We need an electric retract for the main legs of big radio-controlled models, 10 to 12 kg all up. The customer makes aircraft kits and will take about 1,000 a year in lots. It's a premium item: cost matters less than a leg that stays put. Owners repair their own gear, so the motor has to be replaceable. They fly from grass, so expect dust, damp and vibration. The leg folds inward, toward the motor, and swings 100 degrees from flat along the wing. An outward version may follow, so share parts if that's easy.

It should lift 1.18 N m at the leg, 1.47 N m peak. With a normal leg and wheel (0.3 kg, wheel 200 mm from the pivot) I want about 21 degrees a second on 6 V. Both ends must hold with the power off. For landing, take 180 N along the leg, with either 54 N sideways or 72 N of drag at the wheel. Struts are 12 mm, and some customers have 10 mm ones.

The wing has two rails 23 mm apart, with M3 countersunk screws on a 39 by 26 mm pattern. The body drops between the rails; past them the bay is 30 mm wide. Leaving the lead aside, you have 95 mm of length and 30 mm of depth from the outer face of the mounting plate. With the leg up, nothing may stand more than 5 mm out of that face. Keep it under 100 g without the lead. The customer's controller gives 5 to 8.4 V on two wires, reverses them to change direction, and cuts off at a current we can set. It needs a 700 mm lead with a two-way 2.54 mm plug.

The designer's answer:

**A landing is nine times the lifting load**

The 54 N side load at 200 mm puts 54 × 0.2 = 10.8 N m on the leg's pivot, against 1.18 N m for lifting. The 72 N of drag puts 72 × 0.2 = 14.4 N m across the pivot. A drive that holds the leg through its own gears must be built for the landing, so the lock has to bypass the drive.

**Three ways to hold the leg**

A worm wheel on the pivot is compact and self-locking. Beside its worm in 30 mm of depth it gets a radius of about 10 mm, so a landing puts 10.8 / 0.010 = 1,080 N on its teeth.

A screw that pulls a crank pin is simpler. With the pin at 14 mm and the crank 50 degrees from square, the lever is 14 × cos 50° = 9 mm. The landing then puts 1,200 N along the screw.

I choose a screw that moves a round slider. The slider's ends run in a slot in each frame, and between the frames it runs in a fork on the trunnion, the block that carries the leg. Over most of the swing the slot is an arc. At each end it bends into a 1 mm straight that points away from the pivot, in line with the fork. There the slider moves without turning the leg, and torque on the leg presses it squarely on the slot's wall. The 180 N acts on a strut 4 mm off the pivot and adds 0.7 N m, so at 14 mm from the pivot the wall takes 11.5 / 0.014 = 821 N, or 411 N per slot. On 2.5 mm of contact it gives 411 / (4.95 × 2.5) = 33 MPa, and the spindle feels almost nothing.

The arc has a radius of 18 mm, flatter than a circle about the pivot. The spindle's lever is 8.7 mm at mid-swing and 9.5 to 9.8 mm at the arc's ends. An 8.7 mm circle about the pivot would drop to 6.8 mm at the same leg angles.

**Spindle, gearhead and motor**

At mid-swing 1 N m asks 1 / 0.0087 = 115 N of the slider; I take 121 N with slot friction. So 1.18 N m needs 143 N. A greased M3 × 0.5 thread asks about 0.25 N mm per newton, hence 36 N mm, and 44 N mm at 1.47 N m. Its lead angle of 3.4 degrees is below the friction angle, so it cannot be driven backwards.

I buy a 10 mm coreless motor with a 36:1 planetary gearhead. It gives about 75 N mm per ampere, so the rated load takes 0.5 A. The stroke is 21.4 mm, or 43 turns. At about 19,300 rpm with a normal leg on 6 V, that takes 43 × 36 / 19,300 = 0.080 min, or 4.8 s.

**Stopping on a hard end**

The slot's ends are the stops, and the controller sees the stall current. No switches are needed. At 8.4 V the rotor holds about 0.04 J. A disc spring behind each of two thrust bearings has 0.2 mm left to flat, at about 260 N on average, which absorbs 0.05 J. I expect 390 N at a stop and size the thrust path for 650 N, a full stall.

A collar on the spindle sits between the bearings, and the gearhead's D shaft floats in a socket, so no thrust reaches the gears. The slider is phosphor bronze. Its middle is thickened to 7.2 mm round the thread, where 390 N gives 195 N × 9.5 mm / 14 mm³ = 130 MPa. A full stall gives 220 MPa, so the bar must be hard-drawn.

**A housing that rocks**

The slot moves the slider sideways by 1.6 mm, so the housing hangs on a 3 mm tail pin and rocks by just over 2 degrees. A fixed motor would need a cross-slide in the nut. The housing is 14 mm across, in three turned 6061 pieces joined by M12 × 0.5 threads. A tube crimped shut would be lighter, but its motor could not be changed.

**Pivot and strut**

The strut's axis lies 4 mm from the pivot, toward the mounting face, so that the folded strut passes the motor housing. A 12 mm strut then stands 0.5 mm out of the plate's face and the trunnion 2.4 mm. An M4 screw closes the slit trunnion on the strut, and a slit sleeve adapts it to 10 mm.

A hardened 5 mm dowel turns in two bronze bushes 17 mm apart. Drag puts 14.4 / 0.017 = 847 N on each, and the landing adds 90 N: 937 / (5 × 2.85) = 66 MPa. With the leg down, the trunnion stands 0.13 mm off the front spacer, which backs it in an overload.

**Two frames, not one channel**

A channel milled from solid would save three spacers and six screws. But the blind bush seats face each other across 16 mm, out of an ordinary cutter's reach. Two L-shaped frames in 7075 are open to the mill, and brass spacers standing in shallow seats locate them to each other. At 1,000 a year, milling and turning from bar need no moulds. A fourth spacer hole serves the outward version.

**Lead and supply**

The twin lead is soldered to the motor in a 2 mm wire room with an insulated roof. It leaves through a bonded boot that grips it, so a pull stays off the solder. A capacitor across the tags damps brush noise.

The cut-off is set to 0.95 A, ignored for the first 0.2 s, with a 10 s time limit. With 0.5 ohm in lead and controller, the motor stalls at 5 / 4.1 = 1.22 A on 5 V.

**Putting it together, and the motor out again**

Springs, bearings and spindle go into the nose. The lead is soldered in the open. Then the sleeve is screwed on round the gearmotor while motor and cap stay still, so the lead does not wind up. Two M1.4 screws fix the gearhead, the nose closes the housing, and the slider goes on the spindle. Trunnion and actuator are laid in the left frame together, and the right frame closes the unit.

To change the motor, take off one clip, three screws and the right frame, then unscrew the nose, undo the two gearhead screws, unscrew the sleeve and unsolder the lead. Medium thread locker lets go by hand tool, given flats to grip.

**Check against the brief**

- Swing: met, 100 degrees.
- Torque: met on paper, at 36 and 44 N mm against about 68 at the cut-off. With doubled friction the rated load would need 64 and the peak load about 80, which trips the cut-off, so this is to be tested; if it does, the drive needs a stronger motor and a higher cut-off, as a higher gear ratio would slow the leg.
- Speed: to be timed. With a normal leg, 100 degrees in 4.8 s is 20.8 degrees a second, locking included, against about 21. At a steady 1.18 N m it falls to about 15.
- Holding without power: met by the slot's shape. Freeing a hard-driven lock takes an estimated 57 N mm; to be tested.
- Landing: bushes, slots and slider have margin on paper, at 66 MPa, 33 MPa and 411 N × 4.75 mm / 11.9 mm³ = 164 MPa, against yields of about 350 MPa for hard-drawn bronze and 500 MPa for 7075. The trunnion's wall is only 0.8 mm at the bottom of the strut bore, so its stress must be worked out before release, and a drop test decides.
- Rails and screws: met, 22 mm between the rails, and 25.2 mm over the tail pin in the 30 mm bay.
- Room: met, about 83 mm long with the boot, 27.2 mm deep, 2.4 mm proud.
- Struts: both fit. A 12 mm strut clears the housing by only about 0.15 mm as the up lock opens, so joint play may let it rub; the nose needs a longer cone, then a test.
- Mass: met, about 84 g.
- Supply, lead and plug: lead and plug met, supply open. A hot motor on 5 V stalls at about 1.0 A, barely above the cut-off, so the spread of motor and controller must be worked out and the cut-off lowered to suit.
- Grass and dust: to be tested. The slots are open, greased, plain anodised aluminium, and will need cleaning.
- Damp and vibration: not shown. Spindle, bearings, springs and screws are unsealed steel and need stainless or plated versions; the thread locker needs a shake test.
- Motor replacement: the order works, but nose and sleeve are smooth rounds. Spanner flats must be added; they aren't in the model yet.
- Outward version: the frames are ready for its spacer; the rest is not designed.
- Cost: not costed.

Two more points stay open. Slider play of 0.1 mm at 14 mm lets the wheel move 0.1 × 200 / 14 = 1.4 mm; the customer must say whether that is firm enough, or the slider needs a closer fit. The spindle passes the trunnion's slit by an estimated 0.4 mm near the down lock, which the first units must confirm.

design.py (build123d, millimetres) builds the pieces and their assembly, and ends with product, the parts list, where each made piece names the folder of its shop programs. Its other words: bodies: what moves as one, the first standing still; joins: how the copies of a body hold; joints: a tree, each at 0 in the pose drawn; flexible: thin and springy; loops: pins that close a linkage; couples: gears, screws, belts and cables; cables: drawn only; order: each copy with the way it comes from, and how far; show: about six seconds of the product at work; stands: false if it is held, hung or bolted down; mounted: what a wall, door or bench holds; along: threaded on before the wire is fixed; part_of: the larger machine; carries: the load of its use; yearly: how many are made in a year; spec: the ratings, loads, sizes and flows of such a product; turn: leaves its place by turning; drives: what moves each axis; tools: tool points with their payload; unit: two parts of one bought reducer or screw. Part 1 of 2:

FILE: design.py
"""Electric landing gear retract for model aircraft: 100 degrees, low mount, inward folding.

A gearmotor that rocks on its tail turns an M3 spindle. The slider on the spindle runs in a
guide slot of each frame and in the fork of the trunnion. On the slot's arc it swings the leg;
in the radial run-out at either end it locks the leg against the frames. Disc springs behind
the spindle's thrust bearings cushion the stall at the slot's ends.
z runs along the motor, x across the flanges, y from the mounting face into the wing.
"""
from math import acos, asin, atan2, cos, degrees, dist, radians, sin, sqrt, tan

from build123d import *


# Frames
FRAME_GAP = 16
WALL = 3
FRAME_LENGTH = 79.5
FRAME_HEIGHT = 27
PLATE_WIDTH = 48
PLATE_LENGTH = 35
PLATE_CORNER = 4.5
FLANGE = 3
FLANGE_WIDTH = (PLATE_WIDTH - FRAME_GAP) / 2
MOUNT_ACROSS, MOUNT_ALONG = 39, 26
MOUNT_HOLE = 3.2  # M3 or 3 mm wood screws into the airframe's rails
SINK_D = 6  # 90 degree countersink for DIN 7991 M3
SCREW_HOLE = 3.2
ARM_ROOT_Y, ARM_TIP_Y = 12.2, 17
ARM_ROOT_R, ARM_TIP_R = 3.2, 2.5
HEEL_R = 1
WINDOW_RIM = 3
WINDOW_R = 2.2
WINDOWS = [(35.4, 49.6), (52.9, 67.2)]
EDGE = 0.25
EDGE_RUN_OUT = 7  # the outer chamfer stops this far from the mounting face

# Spacers and their screws
SPACER_D = 5
PILOT_SEAT_D, PILOT_DEPTH = 4.9, 1  # the spacers' ends stand in seats and locate the frames to each other
PILOT_D, PILOT_LENGTH, PILOT_EDGE = PILOT_SEAT_D - 0.02, PILOT_DEPTH + 0.1, 0.15
SPACER_LENGTH = FRAME_GAP + 2 * PILOT_DEPTH
SPACER_THREAD = 6.7
SCREW_D, SCREW_PITCH, SCREW_LENGTH = 3, 0.5, 8
SCREW_HEAD, SCREW_KEY = 5.9, 2
SPACER_INSET = 3.3
FRONT_SPACER_Y = 6.3
REAR_SPACER_Y = FRAME_HEIGHT - SPACER_INSET
SPACERS = [(FRONT_SPACER_Y, SPACER_INSET), (REAR_SPACER_Y, SPACER_INSET), (REAR_SPACER_Y, PLATE_LENGTH - SPACER_INSET)]
SPARE_HOLE = (FRONT_SPACER_Y, PLATE_LENGTH - SPACER_INSET)  # takes the front spacer in the outward version

# Leg axis and guide slot
SWING = 100
SWING_SECONDS = 3.4  # on a full two-cell pack; 4.8 at 6 V
PIVOT = (9.5, PLATE_LENGTH / 2)
DOWEL_HOLE = 5  # H7, in the trunnion and both bushes
BUSH_SEAT_D, BUSH_SEAT_DEPTH = 8, 2.2  # H7
BUSH_D, BUSH_LENGTH = BUSH_SEAT_D + 0.03, 3.4  # s6, pressed to the seat's floor on a sizing mandrel; 72 N of wheel drag asks 60 MPa of the bronze
BUSH_EDGE = 0.15
DOWEL_D, DOWEL_LENGTH = DOWEL_HOLE - 0.03, FRAME_GAP + 2 * BUSH_SEAT_DEPTH - 0.2  # floats between the seats' floors
SLOT_WIDTH = 5
ARC_R = 18  # flatter than a circle about the pivot, so the spindle's leverage is nearly even over the swing
BLEND_R = 4  # from the arc into each run-out
RUN_OUT_R, LOCK_R = 13, 14  # start and end of the run-out, from the pivot
SLIDER_D, SLIDER_LENGTH = SLOT_WIDTH - 0.05, 21.9
NUT_D, NUT_W = 7.2, 3.8  # the slider's middle runs in the trunnion's slit; at a lock it takes 130 MPa in bending, little more than the journals
NUT_FILLET, NUT_SINK = 0.2, 3.2

# Trunnion, about its pivot, folded
TRUNNION_WIDTH = 15.5
TRUNNION_TOP = PLATE_LENGTH - PIVOT[1]
TRUNNION_FACE, TRUNNION_STEP = 11.9, 10.8  # locked down, the step stands just off the front spacer, which backs it in an overload
STEP_START = 5.6
STEP_HOLLOW_R, STEP_ROUND_R = 2.7, 0.5
KNEE_R = 5
TRUNNION_BACK, LUG_R, BACK_R = 9, 4.7, 3.5
FORK_HALF = 7.5
FORK_R, FORK_TIP_R = 16.3, 1
FORK_ROOT = 8.5
SLIT = 4
HUB_R = 4.5  # what the slit leaves round the dowel
SLIT_RAKE = 5  # the slit's floor leans from the hub to the sloping face, so the spindle passes its edge before the down lock
STRUT_D, STRUT_DEPTH = 12, 14.2  # H8 bore for a 12 mm strut
STRUT_OFFSET = 4  # leaves 0.8 under the step, and the folded strut passes the nose
RECESS_D, RECESS_DEPTH = 8.4, 1  # each bush reaches into the side, and its end takes the side load with 0.05 of play
CLAMP_AT = (4.4, 12.7)  # stands clear of the flange for its key when the leg is down
CLAMP_D, CLAMP_PITCH, CLAMP_LENGTH = 4, 0.7, 14  # tightened to 2.4 N m on the strut
CLAMP_HEAD, CLAMP_KEY = 8, 2.5
CLAMP_HOLE, CLAMP_SINK = 4.5, 8.4  # the head draws the near ear across the slit
CLAMP_EDGE = 0.5  # where the thread leaves the far ear
ADAPTER_D, ADAPTER_BORE, ADAPTER_SLIT = STRUT_D - 0.02, 10, 1.5  # H8 bore for a 10 mm strut
LEAD_IN = 0.3

# Tail pivot
TAIL = (20, 76)
TAIL_HOLE = 3
TAIL_PIN_D, TAIL_PIN_LENGTH = TAIL_HOLE - 0.04, 25.2
CLIP_GROOVE_D, CLIP_D, CLIP_T = 1.9, 4.5, 0.5  # DIN 6799 1.9
CLIP_GROOVE_W = CLIP_T + 0.05
CLIP_X = FRAME_GAP / 2 + WALL + 0.05
WASHER_D, WASHER_BORE, WASHER_T = 6, 3.1, 0.9
SMALL_EDGE = 0.2

# Actuator housing
HOUSING_D = 14
CAP_ABOVE_PIN = 3.3
CAP_LENGTH, SLEEVE_LENGTH, NOSE_LENGTH = 11.9, 16.8, 14.8
CAP_EDGE, SEAM = 0.4, 0.1
NOSE_CONE_LENGTH, NOSE_TIP_D = 1.8, 12.6
NOSE_FLOOR, NOSE_HOLE = 1, 4  # H7, for the bush
HOUSING_BORE = 10.1  # guides disc springs, thrust bearings and gearmotor
LIP = 0.2  # lead-in of that bore
JOINT_D, JOINT_PITCH = 12, 0.5  # nose and cap both screw on the sleeve, M12 x 0.5
JOINT_RELIEF = 1
JOINT_NECK = 11.3
NOSE_JOINT, CAP_JOINT, JOINT_ROOM = 5.8, 4.4, 0.2
BULKHEAD, BULKHEAD_HOLE = 1.2, 3.6
WIRE_ROOM = 2  # over the brush cap; above it the cap is solid, so the tail pin meets no wire
INSULATOR_D, INSULATOR_T = 11.3, 0.25  # self-adhesive, lines the roof of the wire room

# Spindle and its bearings
SPINDLE_D, SPINDLE_PITCH, SPINDLE_FREE = 3, 0.5, 34
SPINDLE_THREAD = 32
CENTRE_DEPTH = 1.2  # 60 degree centre hole in the tip
GUIDE_D, GUIDE_BORE, GUIDE_LENGTH = 4.9, 3.05, 4  # the spindle's radial bearing, which reaches into the front thrust bearing
GUIDE_SPIGOT = NOSE_HOLE + 0.02
THRUST_BORE, THRUST_D, THRUST_W = 5, 10, 4  # F5-10M, one for the pull and one for the push
THRUST_WASHER, THRUST_BALL, THRUST_BALLS = 1.3, 1.6, 8
DISC_D, DISC_BORE, DISC_T, DISC_FREE = 10, 5.2, 0.5, 0.75  # DIN 2093 A10: 325 N at three quarters of its travel, 420 N flat
DISC_FITTED = 0.7  # 100 N of preload
JOURNAL_D = THRUST_BORE - 0.02
COLLAR_D, COLLAR_T = 6.4, 0.8
FLOAT = 0.4  # twice the springs' travel, at both journals' ends and under the gearhead's shaft, so no thrust reaches the gears
SOCKET_PLAY, SOCKET_CORNER, SOCKET_SINK = 0.03, 0.75, 3  # the D socket in the spindle's head, its corners relieved

# Gearmotor: 1015 coreless motor on a 10 mm planetary gearhead, with a D shaft and a tapped face
MOTOR_D, MOTOR_LENGTH, MOTOR_SHAFT = 10, 15, 1
MOTOR_END, CAN_BORE, MAGNET_D, MAGNET_LENGTH = 1, 9, 7.4, 10.5
WINDING_D, WINDING_T, WINDING_GAP, COMMUTATOR_D = 8.4, 0.3, 0.4, 2
TAG_X, TAG_Y, TAG_T, TAG_W, TAG_HEIGHT = 1.6, 3.3, 0.3, 1.2, 1
CAPACITOR, CAPACITOR_LEAD = (3.8, 2.6, 1.5), 0.4
GEARHEAD_D, GEARHEAD_LENGTH, GEARHEAD_WALL = 10, 8.6, 2.2
BOSS_D, BOSS_LENGTH = 3.5, 0.6
SHAFT_D, SHAFT_ACROSS, SHAFT_OUT, SHAFT_FLAT = 2.5, 2, 4.5, 3.6
FACE_PCD, FACE_HOLES, FACE_DEPTH = 7.2, 4, 1.9  # two opposite holes are used
FACE_SCREW_D, FACE_SCREW_PITCH, FACE_SCREW_LENGTH = 1.4, 0.3, 2
FACE_HEAD_D, FACE_HEAD_T, FACE_CROSS = 2, 0.5, (1.4, 0.3, 0.4)
FACE_SCREW_HOLE, FACE_SINK_D, FACE_SINK_DEPTH = 1.5, 2.2, 0.55  # the heads lie under the disc spring
MODULE, SUN_TEETH, PLANET_TEETH, RING_TEETH = 0.15, 11, 22, 55
STAGES, PLANETS = 2, 3
GEAR_W, CARRIER_T, GEAR_PLAY, UNIT_PLAY = 1.8, 0.85, 0.05, 0.02
PLANET_PIN, CARRIER_D = 1, 7
STAGE_RATIO = 1 + RING_TEETH / SUN_TEETH
STAGE_LENGTH = GEAR_W + CARRIER_T + 2 * GEAR_PLAY
ORBIT_R = MODULE * (SUN_TEETH + PLANET_TEETH) / 2

# Lead, boot and plug
WIRE_D = 1.4
BOOT_OFFSET = 4
BOOT_FOOT_D, BOOT_TIP_D, BOOT_HEIGHT = 4.6, 3.9, 4
BOOT_HOLE = 3.6
BOOT_SHANK_D, BOOT_SHANK_LENGTH = BOOT_HOLE - 0.04, 4.5  # bonded in the cap
BOOT_GRIP = 0.2  # the boot squeezes the lead, so a pull stays off the solder
PLUG_PITCH, PLUG_LENGTH = 2.54, 14  # two-way 0.1 inch crimp housing
PLUG_AT, PLUG_LEAN, PLUG_TWIST = (19.2, 31.5, 25.1), 27, 42
LATCH_FROM, LATCH_ROOM, LATCH_SINK, TONGUE_W, TONGUE_LENGTH = 4.5, 5.7, 0.15, 1.2, 3.7
CONTACT_W, CONTACT_FROM, CONTACT_TO = 1.7, 2, 13.2
CRIMP_LENGTH, SOCKET_W, SOCKET_DEPTH, PIN_ENTRY = 3, 0.7, 6, 1  # for 0.64 square header pins
# The 700 mm lead: (x, y, z, twist) from the boot to the hank, then the tips of the hank's laps as (x, z)
LEAD_BOW = [(0.6, 23.5, 82, 0), (-4.9, 24.2, 88.6, 100), (-9.6, 25, 86.4, 115), (-14.3, 26, 80.3, 115), (-18.4, 27, 73.7, 110),
            (-21, 28, 64.3, 95), (-23, 29.5, 47.5, 50), (-20, 30, 36.2, 10), (-17, 32, 29, 0)]
HANK = Plane((-10, 37, 22), x_dir=(4, 0, -3), z_dir=(3, 0, 4))
HANK_TIPS = [((4, 5), (-31, 28)), ((6, 6), (-35, 31.5)), ((8, 8), (-34.5, 35)), ((9, 10.5), (-33, 38)), ((10, 13), (-34.5, 40.5))]
STRAND, LOOP_R = WIRE_D + 0.1, 5.2
TIE_D, TIE_R = 1.5, 6
LEAD_SAG = (7, 30, 18.5)


def polar(r, angle, about=(0, 0)):
    return about[0] + r * cos(radians(angle)), about[1] + r * sin(radians(angle))


def along_fork(s, side):
    """A point of the folded trunnion, s along its fork and side across it."""
    return polar(side, 90 - SWING / 2, polar(s, -SWING / 2))


# Heights in the actuator, above the nose's tip
COLLAR_Z = NOSE_FLOOR + DISC_FITTED + THRUST_W
THRUST_Z = COLLAR_Z + COLLAR_T
BULKHEAD_Z = THRUST_Z + THRUST_W + DISC_FITTED
GEARHEAD_Z = BULKHEAD_Z + BULKHEAD
MOTOR_Z = GEARHEAD_Z + GEARHEAD_LENGTH
ROOF_Z = MOTOR_Z + MOTOR_LENGTH + WIRE_ROOM
SHOULDER_Z = NOSE_LENGTH - NOSE_JOINT - JOINT_ROOM
CAP_Z = NOSE_LENGTH + SLEEVE_LENGTH
PIN_Z = CAP_Z + CAP_LENGTH - CAP_ABOVE_PIN
JOURNAL_Z = GUIDE_LENGTH + FLOAT
HEAD_Z = BULKHEAD_Z - FLOAT
DRIVE_DEPTH = HEAD_Z - (GEARHEAD_Z - SHAFT_OUT - FLOAT)
FACE_SCREWS = [(side * FACE_PCD / 2, 0) for side in (-1, 1)]

# The guide slot's centres: of the lower blend, and of the arc, which spans ARC_ANGLE to each side
BLEND_CENTRE = polar(BLEND_R, 90 - SWING / 2, polar(RUN_OUT_R, -SWING / 2, PIVOT))
ARC_ANGLE = degrees(asin((PIVOT[1] - BLEND_CENTRE[1]) / (ARC_R + BLEND_R)))
ARC_CENTRE = polar(ARC_R + BLEND_R, 180 - ARC_ANGLE, BLEND_CENTRE)

# The slider's two locked places
SLIDER_UP = polar(LOCK_R, -SWING / 2, PIVOT)
SLIDER_DOWN = polar(LOCK_R, SWING / 2, PIVOT)
REACH = dist(TAIL, SLIDER_UP)
STROKE = REACH - dist(TAIL, SLIDER_DOWN)
ROCK = degrees(atan2(SLIDER_UP[0] - TAIL[0], TAIL[1] - SLIDER_UP[1]))

ON_BASE = (Align.CENTER, Align.CENTER, Align.MIN)
HANGING = (Align.CENTER, Align.CENTER, Align.MAX)


def near(sketch, *points):
    """The corners of a sketch that lie next to these points."""
    return [sketch.vertices().sort_by_distance((*p, 0))[0] for p in points]


def shallow_seat(d, depth, edge):
    """A flat-bottomed seat with a lead-in, cut into the part at the current places."""
    Cylinder(d / 2, depth, align=HANGING, mode=Mode.SUBTRACT)
    Cone(d / 2, d / 2 + edge, edge, align=HANGING, mode=Mode.SUBTRACT)


def arm_edge(z):
    return ARM_ROOT_Y + (ARM_TIP_Y - ARM_ROOT_Y) * (z - PLATE_LENGTH) / (FRAME_LENGTH - PLATE_LENGTH)


def frame_outline():
    """The side plate in (y, z)."""
    heel, root = (FRAME_HEIGHT, 0), (ARM_ROOT_Y, PLATE_LENGTH)
    tips = [(FRAME_HEIGHT, FRAME_LENGTH), (ARM_TIP_Y, FRAME_LENGTH)]
    with BuildSketch() as outline:
        Polygon((0, 0), heel, *tips, root, (0, PLATE_LENGTH), align=None)
        fillet(near(outline, *tips), ARM_TIP_R)
        fillet(near(outline, root), ARM_ROOT_R)
        fillet(near(outline, heel), HEEL_R)
    return outline.sketch


def frame_windows():
    back = FRAME_HEIGHT - WINDOW_RIM
    with BuildSketch() as windows:
        for low, high in WINDOWS:
            Polygon((arm_edge(low) + WINDOW_RIM, low), (back, low), (back, high), (arm_edge(high) + WINDOW_RIM, high), align=None)
        fillet(windows.vertices(), WINDOW_R)
    return windows.sketch


def guide_slot():
    """Run-out, blend, arc, blend, run-out."""
    low, high = (polar(ARC_R, side * ARC_ANGLE, ARC_CENTRE) for side in (-1, 1))
    low_lock, high_lock = (polar(RUN_OUT_R, side * SWING / 2, PIVOT) for side in (-1, 1))
    with BuildSketch() as slot:
        with BuildLine() as centre:
            Line(SLIDER_UP, low_lock)
            RadiusArc(low_lock, low, BLEND_R)
            ThreePointArc(low, polar(ARC_R, 0, ARC_CENTRE), high)
            RadiusArc(high, high_lock, BLEND_R)
            Line(high_lock, SLIDER_DOWN)
        SlotArc(centre.wire(), SLOT_WIDTH)
    return slot.sketch


def flange_outline():
    """The flange in (x, z), from the frame's inner face."""
    with BuildSketch() as outline:
        Rectangle(FLANGE_WIDTH, PLATE_LENGTH, align=Align.MIN)
        fillet(outline.vertices().group_by(Axis.X)[-1], PLATE_CORNER)
    return outline.sketch


MOUNT_HOLES = [((MOUNT_ACROSS - FRAME_GAP) / 2, (PLATE_LENGTH + side * MOUNT_ALONG) / 2) for side in (-1, 1)]


def make_right_frame():
    with BuildPart() as frame:
        with BuildSketch(Plane.YZ):
            add(frame_outline())
            add(frame_windows(), mode=Mode.SUBTRACT)
            add(guide_slot(), mode=Mode.SUBTRACT)
        extrude(amount=WALL)
        chamfer(frame.faces().sort_by(Axis.X)[-1].edges(), EDGE)
        Box(WALL, EDGE_RUN_OUT, PLATE_LENGTH, align=Align.MIN)
        with BuildSketch(Plane.XZ):
            add(flange_outline())
        extrude(amount=-FLANGE)
        inner, mounting = frame.faces().sort_by(Axis.X)[0], frame.faces().sort_by(Axis.Y)[0]
        chamfer(set(inner.edges()) | set(mounting.edges()), EDGE)
        with Locations(Plane.XZ), Locations(*MOUNT_HOLES):
            CounterSinkHole(MOUNT_HOLE / 2, SINK_D / 2, FLANGE, 90)
        with BuildSketch(Plane.YZ):
            with Locations(*SPACERS, SPARE_HOLE):
                Circle(SCREW_HOLE / 2)
            with Locations(TAIL):
                Circle(TAIL_HOLE / 2)
        extrude(amount=WALL, mode=Mode.SUBTRACT)
        with Locations(Plane.YZ.offset(WALL)), Locations(*SPACERS, SPARE_HOLE):
            Cone(SCREW_HOLE / 2, SINK_D / 2, (SINK_D - SCREW_HOLE) / 2, align=HANGING, mode=Mode.SUBTRACT)
        with Locations(*[Location((0, *at), (0, -90, 0)) for at in (*SPACERS, SPARE_HOLE)]):
            shallow_seat(PILOT_SEAT_D, PILOT_DEPTH, SMALL_EDGE)
        with Locations(Location((0, *PIVOT), (0, -90, 0))):
            shallow_seat(BUSH_SEAT_D, BUSH_SEAT_DEPTH, SMALL_EDGE)
        with Locations(Plane.YZ.offset(WALL)), Locations(TAIL):
            Cone(TAIL_HOLE / 2, TAIL_HOLE / 2 + SMALL_EDGE, SMALL_EDGE, align=HANGING, mode=Mode.SUBTRACT)
        with Locations(Plane.YZ), Locations(TAIL):
            Cone(TAIL_HOLE / 2 + SMALL_EDGE, TAIL_HOLE / 2, SMALL_EDGE, align=ON_BASE, mode=Mode.SUBTRACT)
    return frame.part


def make_left_frame():
    with BuildPart() as frame:
        add(make_right_frame())
        mirror(about=Plane.YZ, mode=Mode.REPLACE)
    return frame.part


def trunnion_outline():
    """The trunnion in (y, z): face, step, knee, fork, back and clamp lug."""
    step_angle = degrees(acos(1 - (TRUNNION_FACE - TRUNNION_STEP) / (STEP_HOLLOW_R + STEP_ROUND_R)))
    step_low = (-TRUNNION_STEP, STEP_START)
    step_mid = polar(STEP_HOLLOW_R, step_angle, (-TRUNNION_STEP - STEP_HOLLOW_R, STEP_START))
    step_high = (-TRUNNION_FACE, STEP_START + (STEP_HOLLOW_R + STEP_ROUND_R) * sin(radians(step_angle)))
    lean = radians(SWING / 2)
    knee = (-TRUNNION_STEP, (TRUNNION_STEP * sin(lean) - FORK_HALF) / cos(lean))
    waist = (TRUNNION_BACK, (FORK_HALF - TRUNNION_BACK * sin(lean)) / cos(lean))
    lug = (TRUNNION_BACK, TRUNNION_TOP)
    outer_tips = [along_fork(sqrt(FORK_R ** 2 - FORK_HALF ** 2), side * FORK_HALF) for side in (-1, 1)]
    inner_tips = [along_fork(sqrt(FORK_R ** 2 - SLOT_WIDTH ** 2 / 4), side * SLOT_WIDTH / 2) for side in (-1, 1)]
    with BuildSketch() as outline:
        with BuildLine():
            Polyline(step_low, knee, outer_tips[0])
            ThreePointArc(outer_tips[0], along_fork(FORK_R, 0), outer_tips[1])
            Polyline(outer_tips[1], waist, lug, (-TRUNNION_FACE, TRUNNION_TOP), step_high)
            RadiusArc(step_high, step_mid, -STEP_ROUND_R)
            RadiusArc(step_mid, step_low, STEP_HOLLOW_R)
        make_face()
        SlotCenterPoint(along_fork(FORK_R, 0), along_fork(FORK_ROOT, 0), SLOT_WIDTH, mode=Mode.SUBTRACT)
        fillet(near(outline, knee), KNEE_R)
        fillet(near(outline, waist), BACK_R)
        fillet(near(outline, lug), LUG_R)
        fillet(near(outline, *outer_tips, *inner_tips), FORK_TIP_R)
    return outline.sketch


def make_trunnion():
    half = TRUNNION_WIDTH / 2
    with BuildPart() as trunnion:
        with BuildSketch(Plane.YZ):
            add(trunnion_outline())
        extrude(amount=half, both=True)
        sides = trunnion.faces().filter_by(Axis.X)
        chamfer(sides.edges(), EDGE)
        # The slit passes the spindle and lets the clamp close
        with BuildSketch(Plane.YZ) as slit:
            Rectangle(4 * FORK_R, 4 * FORK_R)
            corner = (HUB_R, -HUB_R * tan(radians(90 + SLIT_RAKE) / 2))
            Polygon(corner, (HUB_R, 3 * FORK_R), (-3 * FORK_R, 3 * FORK_R), polar(3 * FORK_R, 180 - SLIT_RAKE, corner), align=None, mode=Mode.SUBTRACT)
            fillet(near(slit, corner), HUB_R)
            with Locations((-STRUT_OFFSET, TRUNNION_TOP - STRUT_DEPTH)):
                Rectangle(FORK_R, FORK_R, align=Align.MIN)
        extrude(amount=SLIT / 2, both=True, mode=Mode.SUBTRACT)
        with Locations((0, -STRUT_OFFSET, TRUNNION_TOP)):
            CounterSinkHole(STRUT_D / 2, STRUT_D / 2 + LEAD_IN, STRUT_DEPTH, 90)
        with Locations(Plane.YZ):
            Cylinder(DOWEL_HOLE / 2, TRUNNION_WIDTH, mode=Mode.SUBTRACT)
            with Locations(CLAMP_AT):
                Cylinder(CLAMP_D / 2, TRUNNION_WIDTH, mode=Mode.SUBTRACT)
                Cylinder(CLAMP_HOLE / 2, half, align=HANGING, mode=Mode.SUBTRACT)
        with Locations(Plane.YZ.offset(half), Plane.ZY.offset(half)):
            shallow_seat(RECESS_D, RECESS_DEPTH, EDGE)
            with Locations((0, 0, -RECESS_DEPTH)):
                Cone(DOWEL_HOLE / 2, DOWEL_HOLE / 2 + SMALL_EDGE, SMALL_EDGE, align=HANGING, mode=Mode.SUBTRACT)
        with Locations(Plane.YZ.offset(-half)), Locations(CLAMP_AT):
            Cone(CLAMP_SINK / 2, CLAMP_HOLE / 2, (CLAMP_SINK - CLAMP_HOLE) / 2, align=ON_BASE, mode=Mode.SUBTRACT)
        with Locations(Plane.YZ.offset(half)), Locations(CLAMP_AT):
            Cone(CLAMP_D / 2, CLAMP_D / 2 + CLAMP_EDGE, CLAMP_EDGE, align=HANGING, mode=Mode.SUBTRACT)
    return trunnion.part


def make_strut_adapter():
    with BuildPart() as adapter:
        Cylinder(ADAPTER_D / 2, STRUT_DEPTH, align=ON_BASE)
        chamfer(adapter.edges().group_by(Axis.Z)[0], LEAD_IN)
        with Locations((0, 0, STRUT_DEPTH)):
            CounterSinkHole(ADAPTER_BORE / 2, ADAPTER_BORE / 2 + LEAD_IN, STRUT_DEPTH, 90)
        Box(ADAPTER_SLIT, ADAPTER_D, STRUT_DEPTH, align=(Align.CENTER, Align.MIN, Align.MIN), mode=Mode.SUBTRACT)
    return adapter.part


def make_cross_spacer():
    with BuildPart() as spacer:
        Cylinder(PILOT_D / 2, SPACER_LENGTH)
        chamfer(spacer.edges().filter_by(GeomType.CIRCLE), PILOT_EDGE)
        Cylinder(SPACER_D / 2, SPACER_LENGTH - 2 * PILOT_LENGTH)
        Hole((SCREW_D - SCREW_PITCH) / 2)
        with Locations(Plane.XY.offset(SPACER_LENGTH / 2), Plane.YX.offset(SPACER_LENGTH / 2)):
            CounterSinkHole(SCREW_D / 2, SCREW_D / 2 + SMALL_EDGE, SPACER_THREAD, 90)
    return spacer.part


def make_pivot_bush():
    with BuildPart() as bush:
        Cylinder(BUSH_D / 2, BUSH_LENGTH, align=ON_BASE)
        Hole(DOWEL_HOLE / 2)
        chamfer(bush.edges().filter_by(GeomType.CIRCLE), BUSH_EDGE)
    return bush.part


def make_pivot_dowel():
    with BuildPart() as dowel:
        Cylinder(DOWEL_D / 2, DOWEL_LENGTH)
        chamfer(dowel.edges().filter_by(GeomType.CIRCLE), LEAD_IN)
    return dowel.part


def make_slider():
    with BuildPart() as slider:
        Cylinder(SLIDER_D / 2, SLIDER_LENGTH)
        chamfer(slider.edges().filter_by(GeomType.CIRCLE), SMALL_EDGE)
        Cylinder(NUT_D / 2, NUT_W)
        fillet(slider.edges().filter_by(GeomType.CIRCLE).filter_by(lambda edge: abs(edge.radius - SLIDER_D / 2) < 0.01)
               .filter_by_position(Axis.Z, -NUT_W, NUT_W), NUT_FILLET)
        with Locations(Plane.YZ.offset(NUT_D / 2), Plane.ZY.offset(NUT_D / 2)):
            CounterSinkHole(SPINDLE_D / 2, NUT_SINK / 2, NUT_D, 90)
    return slider.part


def drive_socket():
    """Takes the gearhead's D shaft, whose flat faces +y."""
    flat = SHAFT_ACROSS - SHAFT_D / 2
    with BuildSketch() as socket:
        Circle(SHAFT_D / 2 + SOCKET_PLAY)
        split(bisect_by=Plane.XZ, keep=Keep.TOP)
        with Locations((0, flat + SOCKET_PLAY - SOCKET_CORNER)):
            SlotCenterToCenter(2 * sqrt(SHAFT_D ** 2 / 4 - flat ** 2), 2 * SOCKET_CORNER)
    return socket.sketch


def make_spindle():
    with BuildPart() as spindle:
        with Locations((0, 0, -SPINDLE_FREE)):
            Cylinder(SPINDLE_D / 2, SPINDLE_FREE + JOURNAL_Z, align=ON_BASE)
        chamfer(spindle.edges().group_by(Axis.Z)[0], LEAD_IN)
        with Locations((0, 0, JOURNAL_Z)):
            Cylinder(JOURNAL_D / 2, HEAD_Z - JOURNAL_Z, align=ON_BASE)
        chamfer(spindle.edges().filter_by(GeomType.CIRCLE).group_by(SortBy.RADIUS)[-1], SMALL_EDGE)
        with Locations((0, 0, COLLAR_Z)):
            Cylinder(COLLAR_D / 2, COLLAR_T, align=ON_BASE)
        with Locations((0, 0, -SPINDLE_FREE)):
            Cone(CENTRE_DEPTH * tan(radians(30)), 0, CENTRE_DEPTH, align=ON_BASE, mode=Mode.SUBTRACT)
        with BuildSketch(Plane.XY.offset(HEAD_Z)):
            add(drive_socket())
        extrude(amount=-DRIVE_DEPTH, mode=Mode.SUBTRACT)
        with Locations((0, 0, HEAD_Z)):
            Cone(0, SOCKET_SINK / 2, SOCKET_SINK / 2, align=HANGING, mode=Mode.SUBTRACT)
    return spindle.part


def make_spindle_bush():
    with BuildPart() as bush:
        Cylinder(GUIDE_SPIGOT / 2, NOSE_FLOOR, align=ON_BASE)
        with Locations((0, 0, NOSE_FLOOR)):
            Cylinder(GUIDE_D / 2, GUIDE_LENGTH - NOSE_FLOOR, align=ON_BASE)
        chamfer(bush.edges().group_by(Axis.Z)[0] + bush.edges().group_by(Axis.Z)[-1], BUSH_EDGE)
        with Locations((0, 0, GUIDE_LENGTH)):
            CounterSinkHole(GUIDE_BORE / 2, GUIDE_BORE / 2 + SMALL_EDGE, GUIDE_LENGTH, 90)
    return bush.part


def make_nose():
    with BuildPart() as nose:
        Cone(NOSE_TIP_D / 2, HOUSING_D / 2, NOSE_CONE_LENGTH, align=ON_BASE)
        with Locations((0, 0, NOSE_LENGTH)):
            Cylinder(HOUSING_D / 2, NOSE_LENGTH - NOSE_CONE_LENGTH, align=HANGING)
        chamfer(nose.edges().group_by(Axis.Z)[-1], SEAM)
        with Locations((0, 0, NOSE_LENGTH)):
            Hole(JOINT_D / 2, NOSE_LENGTH - SHOULDER_Z)
        with Locations((0, 0, SHOULDER_Z)):
            CounterSinkHole(HOUSING_BORE / 2, HOUSING_BORE / 2 + LEAD_IN, SHOULDER_Z - NOSE_FLOOR, 90)
        with Locations((0, 0, NOSE_FLOOR)):
            CounterSinkHole(NOSE_HOLE / 2, NOSE_HOLE / 2 + SEAM, NOSE_FLOOR, 90)
    return nose.part


def make_motor_sleeve():
    """Stands on the seam with the nose. The gearhead is screwed to its bulkhead, which also takes the spindle's push."""
    foot, top = -NOSE_JOINT, SLEEVE_LENGTH + CAP_JOINT
    with BuildPart() as sleeve:
        Cylinder(HOUSING_D / 2, SLEEVE_LENGTH, align=ON_BASE)
        chamfer(sleeve.edges().filter_by(GeomType.CIRCLE), SEAM)
        for seam, length in ((Plane.YX, NOSE_JOINT), (Plane.XY.offset(SLEEVE_LENGTH), CAP_JOINT)):
            with Locations(seam):
                Cylinder(JOINT_NECK / 2, JOINT_RELIEF, align=ON_BASE)
                with Locations((0, 0, JOINT_RELIEF)):
                    Cylinder(JOINT_D / 2, length - JOINT_RELIEF, align=ON_BASE)
        chamfer(sleeve.edges().group_by(Axis.Z)[0] + sleeve.edges().group_by(Axis.Z)[-1], LEAD_IN)
        with Locations((0, 0, top)):
            CounterSinkHole(HOUSING_BORE / 2, HOUSING_BORE / 2 + LIP, top + NOSE_LENGTH - GEARHEAD_Z, 90)
            Hole(BULKHEAD_HOLE / 2)
        with Locations(Plane.YX.offset(-foot)):
            shallow_seat(HOUSING_BORE, BULKHEAD_Z - NOSE_LENGTH - foot, LIP)
        with Locations(*[Location((*at, BULKHEAD_Z - NOSE_LENGTH), (180, 0, 0)) for at in FACE_SCREWS]):
            CounterBoreHole(FACE_SCREW_HOLE / 2, FACE_SINK_D / 2, FACE_SINK_DEPTH, BULKHEAD)
    return sleeve.part


def make_tail_cap():
    """Stands on the seam with the sleeve. The tail pin and the lead each have a hole of their own through its solid top."""
    with BuildPart() as cap:
        Cylinder(HOUSING_D / 2, CAP_LENGTH, align=ON_BASE)
        chamfer(cap.edges().group_by(Axis.Z)[-1], CAP_EDGE)
        Cylinder(JOINT_D / 2, ROOF_Z - CAP_Z, align=ON_BASE, mode=Mode.SUBTRACT)
        with Locations((0, BOOT_OFFSET, CAP_LENGTH)):
            CounterSinkHole(BOOT_HOLE / 2, BOOT_HOLE / 2 + SMALL_EDGE, CAP_LENGTH, 90)
        with Locations(Plane.YZ), Locations((0, PIN_Z - CAP_Z)):
            Cylinder(TAIL_HOLE / 2, 2 * HOUSING_D, mode=Mode.SUBTRACT)
    return cap.part


def make_insulator():
    with BuildPart() as insulator:
        with BuildSketch():
            Circle(INSULATOR_D / 2)
            SlotCenterPoint((0, INSULATOR_D / 2), (0, BOOT_OFFSET), BOOT_HOLE, mode=Mode.SUBTRACT)
        extrude(amount=INSULATOR_T)
    return insulator.part


def make_tail_pin():
    with BuildPart() as pin:
        Cylinder(TAIL_PIN_D / 2, TAIL_PIN_LENGTH)
        chamfer(pin.edges().filter_by(GeomType.CIRCLE), SMALL_EDGE)
        with BuildSketch(Plane.XY.offset(CLIP_X), Plane.YX.offset(CLIP_X)):
            Circle(TAIL_PIN_D)
            Circle(CLIP_GROOVE_D / 2, mode=Mode.SUBTRACT)
        extrude(amount=CLIP_GROOVE_W, mode=Mode.SUBTRACT)
    return pin.part


def make_tail_washer():
    with BuildPart() as washer:
        Cylinder(WASHER_D / 2, WASHER_T)
        chamfer(washer.edges().filter_by(GeomType.CIRCLE), SMALL_EDGE)
        Hole(WASHER_BORE / 2)
    return washer.part


# Bought parts, to their catalogue sizes


def countersunk_screw(d, length, head, key):
    with BuildPart() as screw:
        Cylinder(d / 2, length, align=HANGING)
        chamfer(screw.edges().group_by(Axis.Z)[0], d / 10)
        Cone(d / 2, head / 2, (head - d) / 2, align=HANGING)
        with BuildSketch():
            RegularPolygon(key / 2, 6, major_radius=False)
        extrude(amount=-0.4 * d, mode=Mode.SUBTRACT)
    return screw.part


def ring(outside, bore, width):
    with BuildPart() as part:
        Cylinder(outside / 2, width, align=ON_BASE)
        Hole(bore / 2)
    return part.part


def make_frame_screw():
    return countersunk_screw(SCREW_D, SCREW_LENGTH, SCREW_HEAD, SCREW_KEY)


def make_clamp_screw():
    return countersunk_screw(CLAMP_D, CLAMP_LENGTH, CLAMP_HEAD, CLAMP_KEY)


def make_gearhead_screw():
    with BuildPart() as screw:
        Cylinder(FACE_SCREW_D / 2, FACE_SCREW_LENGTH, align=HANGING)
        Cylinder(FACE_HEAD_D / 2, FACE_HEAD_T, align=ON_BASE)
        with Locations((0, 0, FACE_HEAD_T)), PolarLocations(0, 2, angular_range=180):
            Box(*FACE_CROSS, align=HANGING, mode=Mode.SUBTRACT)
    return screw.part


def make_disc_spring():
    """At its free height, on its rim; fitted, its inner edge is pressed down by the bearing."""
    rise = DISC_FREE - DISC_T
    with BuildPart() as spring:
        with BuildSketch(Plane.XZ):
            Polygon((DISC_D / 2, 0), (DISC_D / 2, DISC_T), (DISC_BORE / 2, DISC_FREE), (DISC_BORE / 2, rise), align=None)
        revolve(axis=Axis.Z)
    return spring.part


def make_e_clip():
    with BuildPart() as clip:
        with BuildSketch():
            Circle(CLIP_D / 2)
            Circle(CLIP_GROOVE_D / 2, mode=Mode.SUBTRACT)
            Polygon((0, -0.75), (CLIP_D / 2, -1), (CLIP_D / 2, 1), (0, 0.75), align=None, mode=Mode.SUBTRACT)
            with PolarLocations(1.1, 2, start_angle=120, angular_range=240):
                SlotOverall(1.2, 0.8, rotation=90, mode=Mode.SUBTRACT)
        extrude(amount=CLIP_T)
    return clip.part


def make_thrust_shaft_washer():
    """With its cage and balls."""
    with BuildPart() as washer:
        add(ring(THRUST_D - 0.2, THRUST_BORE, THRUST_WASHER))
        with Locations((0, 0, THRUST_W / 2 - 0.2)):
            add(ring(THRUST_D - 0.4, THRUST_BORE + 0.3, 0.4))
        with Locations((0, 0, THRUST_W / 2)), PolarLocations((THRUST_D + THRUST_BORE) / 4, THRUST_BALLS):
            Sphere(THRUST_BALL / 2)
    return washer.part


def make_thrust_housing_washer():
    with BuildPart() as washer:
        with Locations((0, 0, THRUST_W - THRUST_WASHER)):
            add(ring(THRUST_D, THRUST_BORE + 0.2, THRUST_WASHER))
        with Locations((0, 0, THRUST_W / 2)):
            Torus((THRUST_D + THRUST_BORE) / 4, THRUST_BALL / 2 + 0.01, mode=Mode.SUBTRACT)
    return washer.part


def make_motor_can():
    """Can, inner magnet, brush cap and the two solder tags."""
    with BuildPart() as can:
        Cylinder(MOTOR_D / 2, MOTOR_LENGTH, align=ON_BASE)
        with Locations((0, 0, MOTOR_END)):
            Cylinder(CAN_BORE / 2, MOTOR_LENGTH - 2 * MOTOR_END, align=ON_BASE, mode=Mode.SUBTRACT)
            Cylinder(MAGNET_D / 2, MAGNET_LENGTH, align=ON_BASE)
        with Locations((0, TAG_Y, MOTOR_LENGTH)), GridLocations(2 * TAG_X, 0, 2, 1):
            Box(TAG_T, TAG_W, TAG_HEIGHT, align=ON_BASE)
        Hole(MOTOR_SHAFT / 2 + UNIT_PLAY)
    return can.part


def make_motor_rotor():
    """Shaft, ironless cup winding and commutator."""
    overhang = GEARHEAD_LENGTH - GEARHEAD_WALL - STAGES * STAGE_LENGTH + GEAR_W
    with BuildPart() as rotor:
        with Locations((0, 0, MOTOR_END + WINDING_GAP)):
            Cylinder(WINDING_D / 2, MAGNET_LENGTH + WINDING_T, align=ON_BASE)
            Cylinder(WINDING_D / 2 - WINDING_T, MAGNET_LENGTH, align=ON_BASE, mode=Mode.SUBTRACT)
        with Locations((0, 0, MOTOR_END + MAGNET_LENGTH + GEAR_PLAY)):
            Cylinder(COMMUTATOR_D / 2, MOTOR_LENGTH - MAGNET_LENGTH - 2 * (MOTOR_END + GEAR_PLAY), align=ON_BASE)
        with Locations((0, 0, -overhang)):
            Cylinder(MOTOR_SHAFT / 2, overhang + MOTOR_LENGTH - WINDING_GAP, align=ON_BASE)
    return rotor.part


def make_ring_gear():
    """The gearhead's case, on its tapped face."""
    with BuildPart() as case:
        Cylinder(GEARHEAD_D / 2, GEARHEAD_LENGTH, align=ON_BASE)
        chamfer(case.edges().group_by(Axis.Z)[0], SMALL_EDGE)
        Cylinder(BOSS_D / 2, BOSS_LENGTH, align=HANGING)
        Hole(SHAFT_D / 2 + UNIT_PLAY)
        with PolarLocations(FACE_PCD / 2, FACE_HOLES):
            Cylinder(FACE_SCREW_D / 2, FACE_DEPTH, align=ON_BASE, mode=Mode.SUBTRACT)
        with Locations((0, 0, GEARHEAD_WALL)):
            Cylinder(MODULE * RING_TEETH / 2, STAGES * STAGE_LENGTH + GEAR_PLAY, align=ON_BASE, mode=Mode.SUBTRACT)
    return case.part


def make_motor_pinion():
    return ring(MODULE * SUN_TEETH, MOTOR_SHAFT, GEAR_W)


def make_planet():
    return ring(MODULE * PLANET_TEETH - 2 * UNIT_PLAY, PLANET_PIN + 2 * UNIT_PLAY, GEAR_W)


def carrier_plate():
    with BuildPart() as plate:
        Cylinder(CARRIER_D / 2, CARRIER_T, align=ON_BASE)
        with PolarLocations(ORBIT_R, PLANETS):
            Cylinder(PLANET_PIN / 2, CARRIER_T + GEAR_W, align=ON_BASE)
    return plate.part


def make_planet_carrier():
    """Carries the sun of the next stage."""
    with BuildPart() as carrier:
        add(carrier_plate())
        Cylinder(MODULE * SUN_TEETH / 2, GEAR_W + GEAR_PLAY, align=HANGING)
    return carrier.part


def make_output_carrier():
    """With the gearhead's D shaft."""
    length = GEARHEAD_WALL + GEAR_PLAY + SHAFT_OUT
    with BuildPart() as carrier:
        add(carrier_plate())
        Cylinder(SHAFT_D / 2, length, align=HANGING)
        chamfer(carrier.edges().group_by(Axis.Z)[0], SMALL_EDGE)
        with Locations((0, SHAFT_ACROSS - SHAFT_D / 2, -length)):
            Box(SHAFT_D, SHAFT_D, SHAFT_FLAT, align=(Align.CENTER, Align.MIN, Align.MIN), mode=Mode.SUBTRACT)
    return carrier.part


def make_capacitor():
    """Lies on the brush cap, each lead against one tag."""
    with BuildPart() as capacitor:
        with Locations((0, 0, GEAR_PLAY)):
            Box(*CAPACITOR, align=ON_BASE)
        fillet(capacitor.edges(), CAPACITOR_LEAD)
        with BuildSketch(Plane.XZ), Locations((0, TAG_HEIGHT - CAPACITOR_LEAD)), GridLocations(2 * TAG_X - TAG_T - CAPACITOR_LEAD, 0, 2, 1):
            Circle(CAPACITOR_LEAD / 2)
        extrude(amount=-TAG_Y)
    return capacitor.part


def make_cable_boot():
    with BuildPart() as boot:
        Cone(BOOT_FOOT_D / 2, BOOT_TIP_D / 2, BOOT_HEIGHT, align=ON_BASE)
        fillet(boot.edges().group_by(Axis.Z)[-1], LEAD_IN)
        Cylinder(BOOT_SHANK_D / 2, BOOT_SHANK_LENGTH, align=HANGING)
        chamfer(boot.edges().group_by(Axis.Z)[0], SMALL_EDGE)
        with BuildSketch():
            SlotCenterToCenter(WIRE_D, WIRE_D - BOOT_GRIP)
        extrude(amount=BOOT_HEIGHT + BOOT_SHANK_LENGTH, both=True, mode=Mode.SUBTRACT)
    return boot.part


def make_plug_housing():
    """Stands on its wire end; windows and latch tongues face -y."""
    skin = (PLUG_PITCH - CONTACT_W) / 2
    with BuildPart() as plug:
        Box(2 * PLUG_PITCH, PLUG_PITCH, PLUG_LENGTH, align=ON_BASE)
        with Locations((0, -PLUG_PITCH / 2, LATCH_FROM)):
            Box(2 * PLUG_PITCH, 2 * LATCH_SINK, LATCH_ROOM, align=ON_BASE, mode=Mode.SUBTRACT)
        with GridLocations(PLUG_PITCH, 0, 2, 1):
            Box(CONTACT_W, CONTACT_W, CONTACT_TO, align=ON_BASE, mode=Mode.SUBTRACT)
            Box(PIN_ENTRY, PIN_ENTRY, PLUG_LENGTH, align=ON_BASE, mode=Mode.SUBTRACT)
        with BuildSketch(Plane.XZ.offset(CONTACT_W / 2)):
            with Locations((0, LATCH_FROM)), GridLocations(PLUG_PITCH, 0, 2, 1):
                Rectangle(CONTACT_W, LATCH_ROOM, align=(Align.CENTER, Align.MIN))
                Rectangle(TONGUE_W, TONGUE_LENGTH, align=(Align.CENTER, Align.MIN), mode=Mode.SUBTRACT)
        extrude(amount=skin, mode=Mode.SUBTRACT)
    return plug.part


def make_plug_contact():
    """Crimp barrel and socket for a 0.64 square pin."""
    with BuildPart() as contact:
        with Locations((0, 0, CONTACT_FROM)):
            Box(CONTACT_W, CONTACT_W, CONTACT_TO - CONTACT_FROM, align=ON_BASE)
            Cylinder(WIRE_D / 2 + UNIT_PLAY, CRIMP_LENGTH, align=ON_BASE, mode=Mode.SUBTRACT)
        with Locations((0, 0, CONTACT_TO)):
            Box(SOCKET_W, SOCKET_W, SOCKET_DEPTH, align=HANGING, mode=Mode.SUBTRACT)
    return contact.part


# Places
ACROSS = Rot(0, 90, 0)  # lays a piece's z along x
ACTUATOR = Location((0, *TAIL), (ROCK, 0, 0)) * Pos(0, 0, -PIN_Z)
TRUNNION = Pos(0, *PIVOT)
PLUG = Pos(PLUG_AT) * Rot(0, PLUG_LEAN, 0) * Rot(0, 0, PLUG_TWIST)
THRUSTS = [Pos(0, 0, COLLAR_Z) * Rot(180, 0, 0), Pos(0, 0, THRUST_Z)]  # back to back on the collar
DISCS = [Pos(0, 0, NOSE_FLOOR), Pos(0, 0, BULKHEAD_Z) * Rot(180, 0, 0)]  # one behind each bearing
CARRIER_Z = [GEARHEAD_Z + GEARHEAD_WALL + GEAR_PLAY + stage * STAGE_LENGTH for stage in reversed(range(STAGES))]
PLANET_AT = [(*polar(ORBIT_R, 360 * k / PLANETS), z + CARRIER_T + GEAR_PLAY) for z in CARRIER_Z for k in range(PLANETS)]


def sideways(side, x, y, z):
    """On the left (-1) or right (1), x from the middle, with the piece's z pointing outward."""
    return Location((side * x, y, z), (0, 90 * side, 0))

if __name__ == "__main__":
    spacer, screw, bush, washer, clip = make_cross_spacer(), make_frame_screw(), make_pivot_bush(), make_tail_washer(), make_e_clip()
    disc, face_screw, planet, contact = make_disc_spring(), make_gearhead_screw(), make_planet(), make_plug_contact()
    shaft_washer, housing_washer = make_thrust_shaft_washer(), make_thrust_housing_washer()
    head_x = FRAME_GAP / 2 + WALL - (SINK_D - SCREW_HEAD) / 2
    assembly = Compound(children=[
        Location((FRAME_GAP / 2, 0, 0)) * make_right_frame(),  # Right frame-1
        Location((-FRAME_GAP / 2, 0, 0)) * make_left_frame(),  # Left frame-1
        *[sideways(side, FRAME_GAP / 2 + BUSH_SEAT_DEPTH - BUSH_LENGTH, *PIVOT) * bush for side in (-1, 1)],  # Pivot bush
        *[Pos(0, *at) * ACROSS * spacer for at in SPACERS],  # Cross spacer
        *[sideways(side, head_x, *at) * screw for side in (-1, 1) for at in SPACERS],  # Frame screw
        TRUNNION * make_trunnion(),  # Trunnion-1
        TRUNNION * ACROSS * make_pivot_dowel(),  # Pivot dowel-1
        TRUNNION * sideways(-1, (TRUNNION_WIDTH - CLAMP_SINK + CLAMP_HEAD) / 2, *CLAMP_AT) * make_clamp_screw(),  # Clamp screw-1
        TRUNNION * Pos(0, -STRUT_OFFSET, TRUNNION_TOP - STRUT_DEPTH) * make_strut_adapter(),  # Strut adapter-1
        ACTUATOR * Pos(0, 0, PIN_Z - REACH) * ACROSS * make_slider(),  # Slider-1
        ACTUATOR * make_spindle(),  # Spindle-1
        ACTUATOR * make_nose(),  # Nose-1
        ACTUATOR * make_spindle_bush(),  # Spindle bush-1
        ACTUATOR * Pos(0, 0, NOSE_LENGTH) * make_motor_sleeve(),  # Motor sleeve-1
        ACTUATOR * Pos(0, 0, CAP_Z) * make_tail_cap(),  # Tail cap-1
        ACTUATOR * Pos(0, 0, ROOF_Z - INSULATOR_T) * make_insulator(),  # Insulator-1
        *[ACTUATOR * place * shaft_washer for place in THRUSTS],  # Thrust shaft washer
        *[ACTUATOR * place * housing_washer for place in THRUSTS],  # Thrust housing washer
        *[ACTUATOR * place * disc for place in DISCS],  # Disc spring
        *[ACTUATOR * Location((*at, BULKHEAD_Z + FACE_SINK_DEPTH), (180, 0, 0)) * face_screw for at in FACE_SCREWS],  # Gearhead screw
        ACTUATOR * Pos(0, 0, MOTOR_Z) * make_motor_can(),  # Motor can-1
        ACTUATOR * Pos(0, 0, MOTOR_Z) * make_motor_rotor(),  # Motor rotor-1
        ACTUATOR * Pos(0, 0, GEARHEAD_Z) * make_ring_gear(),  # Ring gear-1
        ACTUATOR * Pos(0, 0, PLANET_AT[0][2]) * make_motor_pinion(),  # Motor pinion-1
        ACTUATOR * Pos(0, 0, CARRIER_Z[0]) * make_planet_carrier(),  # First carrier-1
        ACTUATOR * Pos(0, 0, CARRIER_Z[-1]) * make_output_carrier(),  # Output carrier-1
        *[ACTUATOR * Pos(at) * planet for at in PLANET_AT],  # Planet
        ACTUATOR * Pos(0, 0, MOTOR_Z + MOTOR_LENGTH) * make_capacitor(),  # Capacitor-1
        ACTUATOR * Pos(0, BOOT_OFFSET, CAP_Z + CAP_LENGTH) * make_cable_boot(),  # Cable boot-1
        Pos(0, *TAIL) * ACROSS * make_tail_pin(),  # Tail pin-1
        *[sideways(side, (FRAME_GAP + HOUSING_D) / 4, *TAIL) * washer for side in (-1, 1)],  # Tail washer
        *[sideways(side, CLIP_X, *TAIL) * Rot(0, 0, 90) * clip for side in (-1, 1)],  # E-clip
        PLUG * make_plug_housing(),  # Plug housing-1
        *[PLUG * Pos(side * PLUG_PITCH / 2, 0, 0) * contact for side in (-1, 1)],  # Plug contact
    ])


def on_actuator(x, y, z):
    return list((ACTUATOR * Pos(x, y, z)).position)


def copies(name, first, last):
    return [f"{name}-{n}" for n in range(first, last + 1)]


def slot_stations():
    """Places of the slider along the guide slot, from the up lock to the down lock."""
    bend = [polar(BLEND_R, -SWING / 2 - 90 - (90 - SWING / 2 + ARC_ANGLE) * k / 5, BLEND_CENTRE) for k in range(6)]
    arc = [polar(ARC_R, ARC_ANGLE * (k / 4 - 1), ARC_CENTRE) for k in range(1, 4)]
    half = [SLIDER_UP, *bend, *arc]
    return [*half, polar(ARC_R, 0, ARC_CENTRE), *[(y, 2 * PIVOT[1] - z) for y, z in reversed(half)]]


def travel(stations):
    """The spindle runs steadily; fork and guide slot set the leg's angle and the motor's rock."""
    return [{"move": {"leg": round(degrees(atan2(z - PIVOT[1], y - PIVOT[0])) + SWING / 2, 3),
                      "rock": round(degrees(atan2(y - TAIL[0], TAIL[1] - z)) - ROCK, 3)},
             "seconds": round(abs(dist(TAIL, before) - dist(TAIL, (y, z))) * SWING_SECONDS / STROKE, 3), "steady": True}
            for before, (y, z) in zip(stations, stations[1:])]


def lead_stations():
    """The free lead as (point, heading, way to the red core): down the left side, five laps of a hank, up to the plug."""
    points, stations = [Vector(p[:3]) for p in LEAD_BOW], []
    for before, (x, y, z, twist), after in zip(points, LEAD_BOW[1:], points[2:]):
        here = Vector(x, y, z)
        heading = ((here - before).normalized() + (after - here).normalized()).normalized()
        stations.append((here, heading, Vector(0, 1, 0).cross(heading).normalized().rotate(Axis((0, 0, 0), heading), twist)))
    back, along, across = HANK.y_dir, HANK.x_dir, HANK.z_dir
    stations.append((HANK.origin - back * 3 * STRAND, along, -back))
    for lap, tips in enumerate(HANK_TIPS):
        waist = HANK.origin + across * STRAND * (lap - len(HANK_TIPS) // 2)
        for (x, z), side in zip(tips, (1, -1)):
            tip = Vector(x, HANK.origin.Y, z)
            out = (tip - waist).normalized()
            eye = tip - out * LOOP_R
            stations += [(eye - back * side * LOOP_R, out, -back * side), (tip, back * side, out),
                         (eye + back * side * LOOP_R, -out, back * side), (waist + back * side * STRAND, -along * side, back * side)]
    return [*stations, (Vector(LEAD_SAG), Vector(1, -0.1, 0.1).normalized(), -back)]


def core(side):
    """From a motor tag to a plug contact; side is 1 for the red core and -1 for the brown."""
    tag_z, top_z = MOTOR_Z + MOTOR_LENGTH + TAG_HEIGHT / 2, CAP_Z + CAP_LENGTH
    inward = Vector(side * (WIRE_D / 2 - TAG_X), BOOT_OFFSET - TAG_Y - TAG_W / 4, TAG_HEIGHT).normalized().rotate(Axis.X, ROCK)
    contact = [PLUG * Pos(-side * PLUG_PITCH / 2, 0, z) for z in (-1, CONTACT_FROM + CRIMP_LENGTH)]
    return [["housing", on_actuator(side * TAG_X, TAG_Y + TAG_W / 4, tag_z), list(inward)],
            *[["housing", on_actuator(side * WIRE_D / 2, BOOT_OFFSET, z), UP] for z in (top_z - BOOT_SHANK_LENGTH, top_z + BOOT_HEIGHT)],
            *[["frame", list(point + red * side * WIRE_D / 2), list(heading)] for point, heading, red in lead_stations()],
            *[["frame", list(place.position), list(place.z_axis.direction)] for place in contact]]


def hank_tie():
    turns = [(k * 90, k / 4 - 1.5) for k in range(13)]
    return [["frame", list(HANK.from_local_coords((step * TIE_D, *polar(TIE_R, angle, (-STRAND / 2, 0))))),
             list(HANK.y_dir * -sin(radians(angle)) + HANK.z_dir * cos(radians(angle)))] for angle, step in turns]


def male_thread(d, pitch, start, end):
    return [{"male": True, "d": d, "pitch": pitch, "from": [0, 0, start], "to": [0, 0, end]}]


X, LEFT, UP = [1, 0, 0], [-1, 0, 0], [0, -sin(radians(ROCK)), cos(radians(ROCK))]
DOWN = [-v for v in UP]
SILVER = "silver anodised aluminium"
GEARMOTOR = "coreless DC motor 1015, 7.4 V (5 to 8.4 V) 2 A 27000 rpm, with 10 mm planetary gearbox 36:1, D shaft 2.5"
THRUST_BEARING = "thrust ball bearing F5-10M 5x10x4"
PLUG_KIT = "two-way crimp socket housing 2.54 mm with gilt contacts 3 A"
SHAFTS = ["rotor", "carrier 1", "spindle"]
SUNS = ["Motor pinion-1", "First carrier-1", "Output carrier-1"]
WHEEL = [0, PIVOT[0] - STRUT_OFFSET, PIVOT[1] + 200]
LANDING = 180
TILT = 40  # the trunnion is hooked on the slider at this angle, clear of the nose
GEAR_PARTS = ["Motor can-1", "Motor rotor-1", "Ring gear-1", *SUNS, *copies("Planet", 1, STAGES * PLANETS)]

product = {
    "name": "Electric landing gear retract, 100 degrees",
    "yearly": 1000,
    "pieces": {
        "Right frame": {"folder": "right_frame", "material": "aluminium 7075-T6", "finish": SILVER},
        "Left frame": {"folder": "left_frame", "material": "aluminium 7075-T6", "finish": SILVER},
        "Cross spacer": {"folder": "cross_spacer", "material": "brass C360", "finish": "brass"},
        "Pivot bush": {"folder": "pivot_bush", "material": "phosphor bronze", "finish": "bronze"},
        "Pivot dowel": {"folder": "pivot_dowel", "material": "stainless steel 420", "finish": "stainless steel"},
        "Trunnion": {"folder": "trunnion", "material": "aluminium 7075-T6", "finish": SILVER},
        "Strut adapter": {"folder": "strut_adapter", "material": "aluminium 6061-T6", "finish": SILVER},
        "Slider": {"folder": "slider", "material": "phosphor bronze", "finish": "nickel",
                   "threads": [{"male": False, "d": SPINDLE_D, "pitch": SPINDLE_PITCH, "from": [-NUT_D / 2, 0, 0], "to": [NUT_D / 2, 0, 0]}]},
        "Spindle": {"folder": "spindle", "material": "alloy steel 42CrMo4", "finish": "blackened steel",
                    "threads": male_thread(SPINDLE_D, SPINDLE_PITCH, -SPINDLE_FREE, SPINDLE_THREAD - SPINDLE_FREE)},
        "Spindle bush": {"folder": "spindle_bush", "material": "phosphor bronze", "finish": "bronze"},
        "Nose": {"folder": "nose", "material": "aluminium 6061-T6", "finish": SILVER,
                 "threads": [{"male": False, "d": JOINT_D, "pitch": JOINT_PITCH, "from": [0, 0, NOSE_LENGTH], "to": [0, 0, SHOULDER_Z + JOINT_RELIEF]}]},
        "Motor sleeve": {"folder": "motor_sleeve", "material": "aluminium 6061-T6", "finish": SILVER,
                         "threads": [*male_thread(JOINT_D, JOINT_PITCH, -NOSE_JOINT, -JOINT_RELIEF),
                                     *male_thread(JOINT_D, JOINT_PITCH, SLEEVE_LENGTH + CAP_JOINT, SLEEVE_LENGTH + JOINT_RELIEF)]},
        "Tail cap": {"folder": "tail_cap", "material": "aluminium 6061-T6", "finish": SILVER,
                     "threads": [{"male": False, "d": JOINT_D, "pitch": JOINT_PITCH, "from": [0, 0, 0], "to": [0, 0, ROOF_Z - CAP_Z - JOINT_RELIEF]}]},
        "Insulator": {"folder": "insulator", "material": "PET", "finish": "white plastic"},
        "Tail pin": {"folder": "tail_pin", "material": "stainless steel 420", "finish": "stainless steel"},
        "Tail washer": {"folder": "tail_washer", "material": "brass C360", "finish": "brass"},
        "Frame screw": {"bought": "countersunk socket screw DIN 7991 M3x8", "material": "steel", "finish": "blackened steel",
                        "threads": male_thread(SCREW_D, SCREW_PITCH, (SCREW_D - SCREW_HEAD) / 2, -SCREW_LENGTH)},
        "Clamp screw": {"bought": "countersunk socket screw DIN 7991 M4x14", "material": "steel", "finish": "blackened steel",
                        "threads": male_thread(CLAMP_D, CLAMP_PITCH, (CLAMP_D - CLAMP_HEAD) / 2, -CLAMP_LENGTH)},
        "Gearhead screw": {"bought": "low pan head precision screw M1.4x2, cross recess", "material": "steel", "finish": "blackened steel",
                           "threads": male_thread(FACE_SCREW_D, FACE_SCREW_PITCH, 0, -FACE_SCREW_LENGTH)},
        "Disc spring": {"bought": "disc spring DIN 2093 A10, 10x5.2x0.5", "material": "spring steel", "finish": "blackened steel", "flexible": True},
        "E-clip": {"bought": "DIN6799 1.9", "finish": "blackened steel"},
        "Thrust shaft washer": {"bought": THRUST_BEARING, "material": "steel", "grams": 0.8},
        "Thrust housing washer": {"bought": THRUST_BEARING, "material": "steel", "grams": 0.55},
        "Motor can": {"bought": GEARMOTOR, "material": "steel", "finish": "zinc steel", "grams": 4.9},
        "Motor rotor": {"bought": GEARMOTOR, "material": "steel", "finish": "copper", "grams": 0.65},
        "Ring gear": {"bought": GEARMOTOR, "material": "steel", "finish": "steel", "grams": 2.7,
                      "threads": [{"male": False, "d": FACE_SCREW_D, "pitch": FACE_SCREW_PITCH, "from": [*at, 0], "to": [*at, FACE_DEPTH]}
                                  for at in (polar(FACE_PCD / 2, 360 * k / FACE_HOLES) for k in range(FACE_HOLES))]},
        "Motor pinion": {"bought": GEARMOTOR, "material": "steel", "finish": "steel", "grams": 0.02},
        "First carrier": {"bought": GEARMOTOR, "material": "steel", "finish": "steel", "grams": 0.3},
        "Output carrier": {"bought": GEARMOTOR, "material": "steel", "finish": "steel", "grams": 0.55},
        "Planet": {"bought": GEARMOTOR, "material": "brass", "finish": "brass", "grams": 0.12},
        "Capacitor": {"bought": "ceramic capacitor 100 nF 50 V", "material": "ceramic", "finish": "yellow plastic", "grams": 0.1},
        "Cable boot": {"bought": "rubber strain relief boot for twin lead", "material": "rubber", "finish": "black rubber", "grams": 0.1},
        "Plug housing": {"bought": PLUG_KIT, "material": "PA6", "finish": "black plastic", "grams": 0.15},
        "Plug contact": {"bought": PLUG_KIT, "material": "brass", "finish": "gold", "grams": 0.1},
    },
    "bodies": {
        "frame": ["Right frame-1", "Left frame-1"],
        "trunnion": ["Trunnion-1", "Pivot dowel-1", "Clamp screw-1", "Strut adapter-1"],
        "housing": ["Nose-1", "Spindle bush-1", "Motor sleeve-1", "Tail cap-1", "Insulator-1", *copies("Thrust housing washer", 1, 2), *copies("Disc spring", 1, 2),
                    "Motor can-1", "Ring gear-1", *copies("Gearhead screw", 1, 2), "Capacitor-1", "Cable boot-1"],
        "spindle": ["Spindle-1", *copies("Thrust shaft washer", 1, 2), "Output carrier-1"],
        "slider": ["Slider-1"],
        "rotor": ["Motor rotor-1", "Motor pinion-1"],
        **{f"carrier {n}": [SUNS[n]] for n in range(1, STAGES)},
        **{f"planet {n}": [f"Planet-{n}"] for n in range(1, STAGES * PLANETS + 1)},
    },
    # All screws and both threads of the housing take medium thread locker. Thread, slots, fork and bushes are greased.
    "joins": [
        ["Pivot bush-1", "Left frame-1", "press"],
        ["Pivot bush-2", "Right frame-1", "press"],
        ["Spindle bush-1", "Nose-1", "press"],
        ["Strut adapter-1", "Trunnion-1", "clamp"],
        ["Insulator-1", "Tail cap-1", "glue"],
        ["Capacitor-1", "Motor can-1", "solder"],
        ["Cable boot-1", "Tail cap-1", "glue"],
    ],
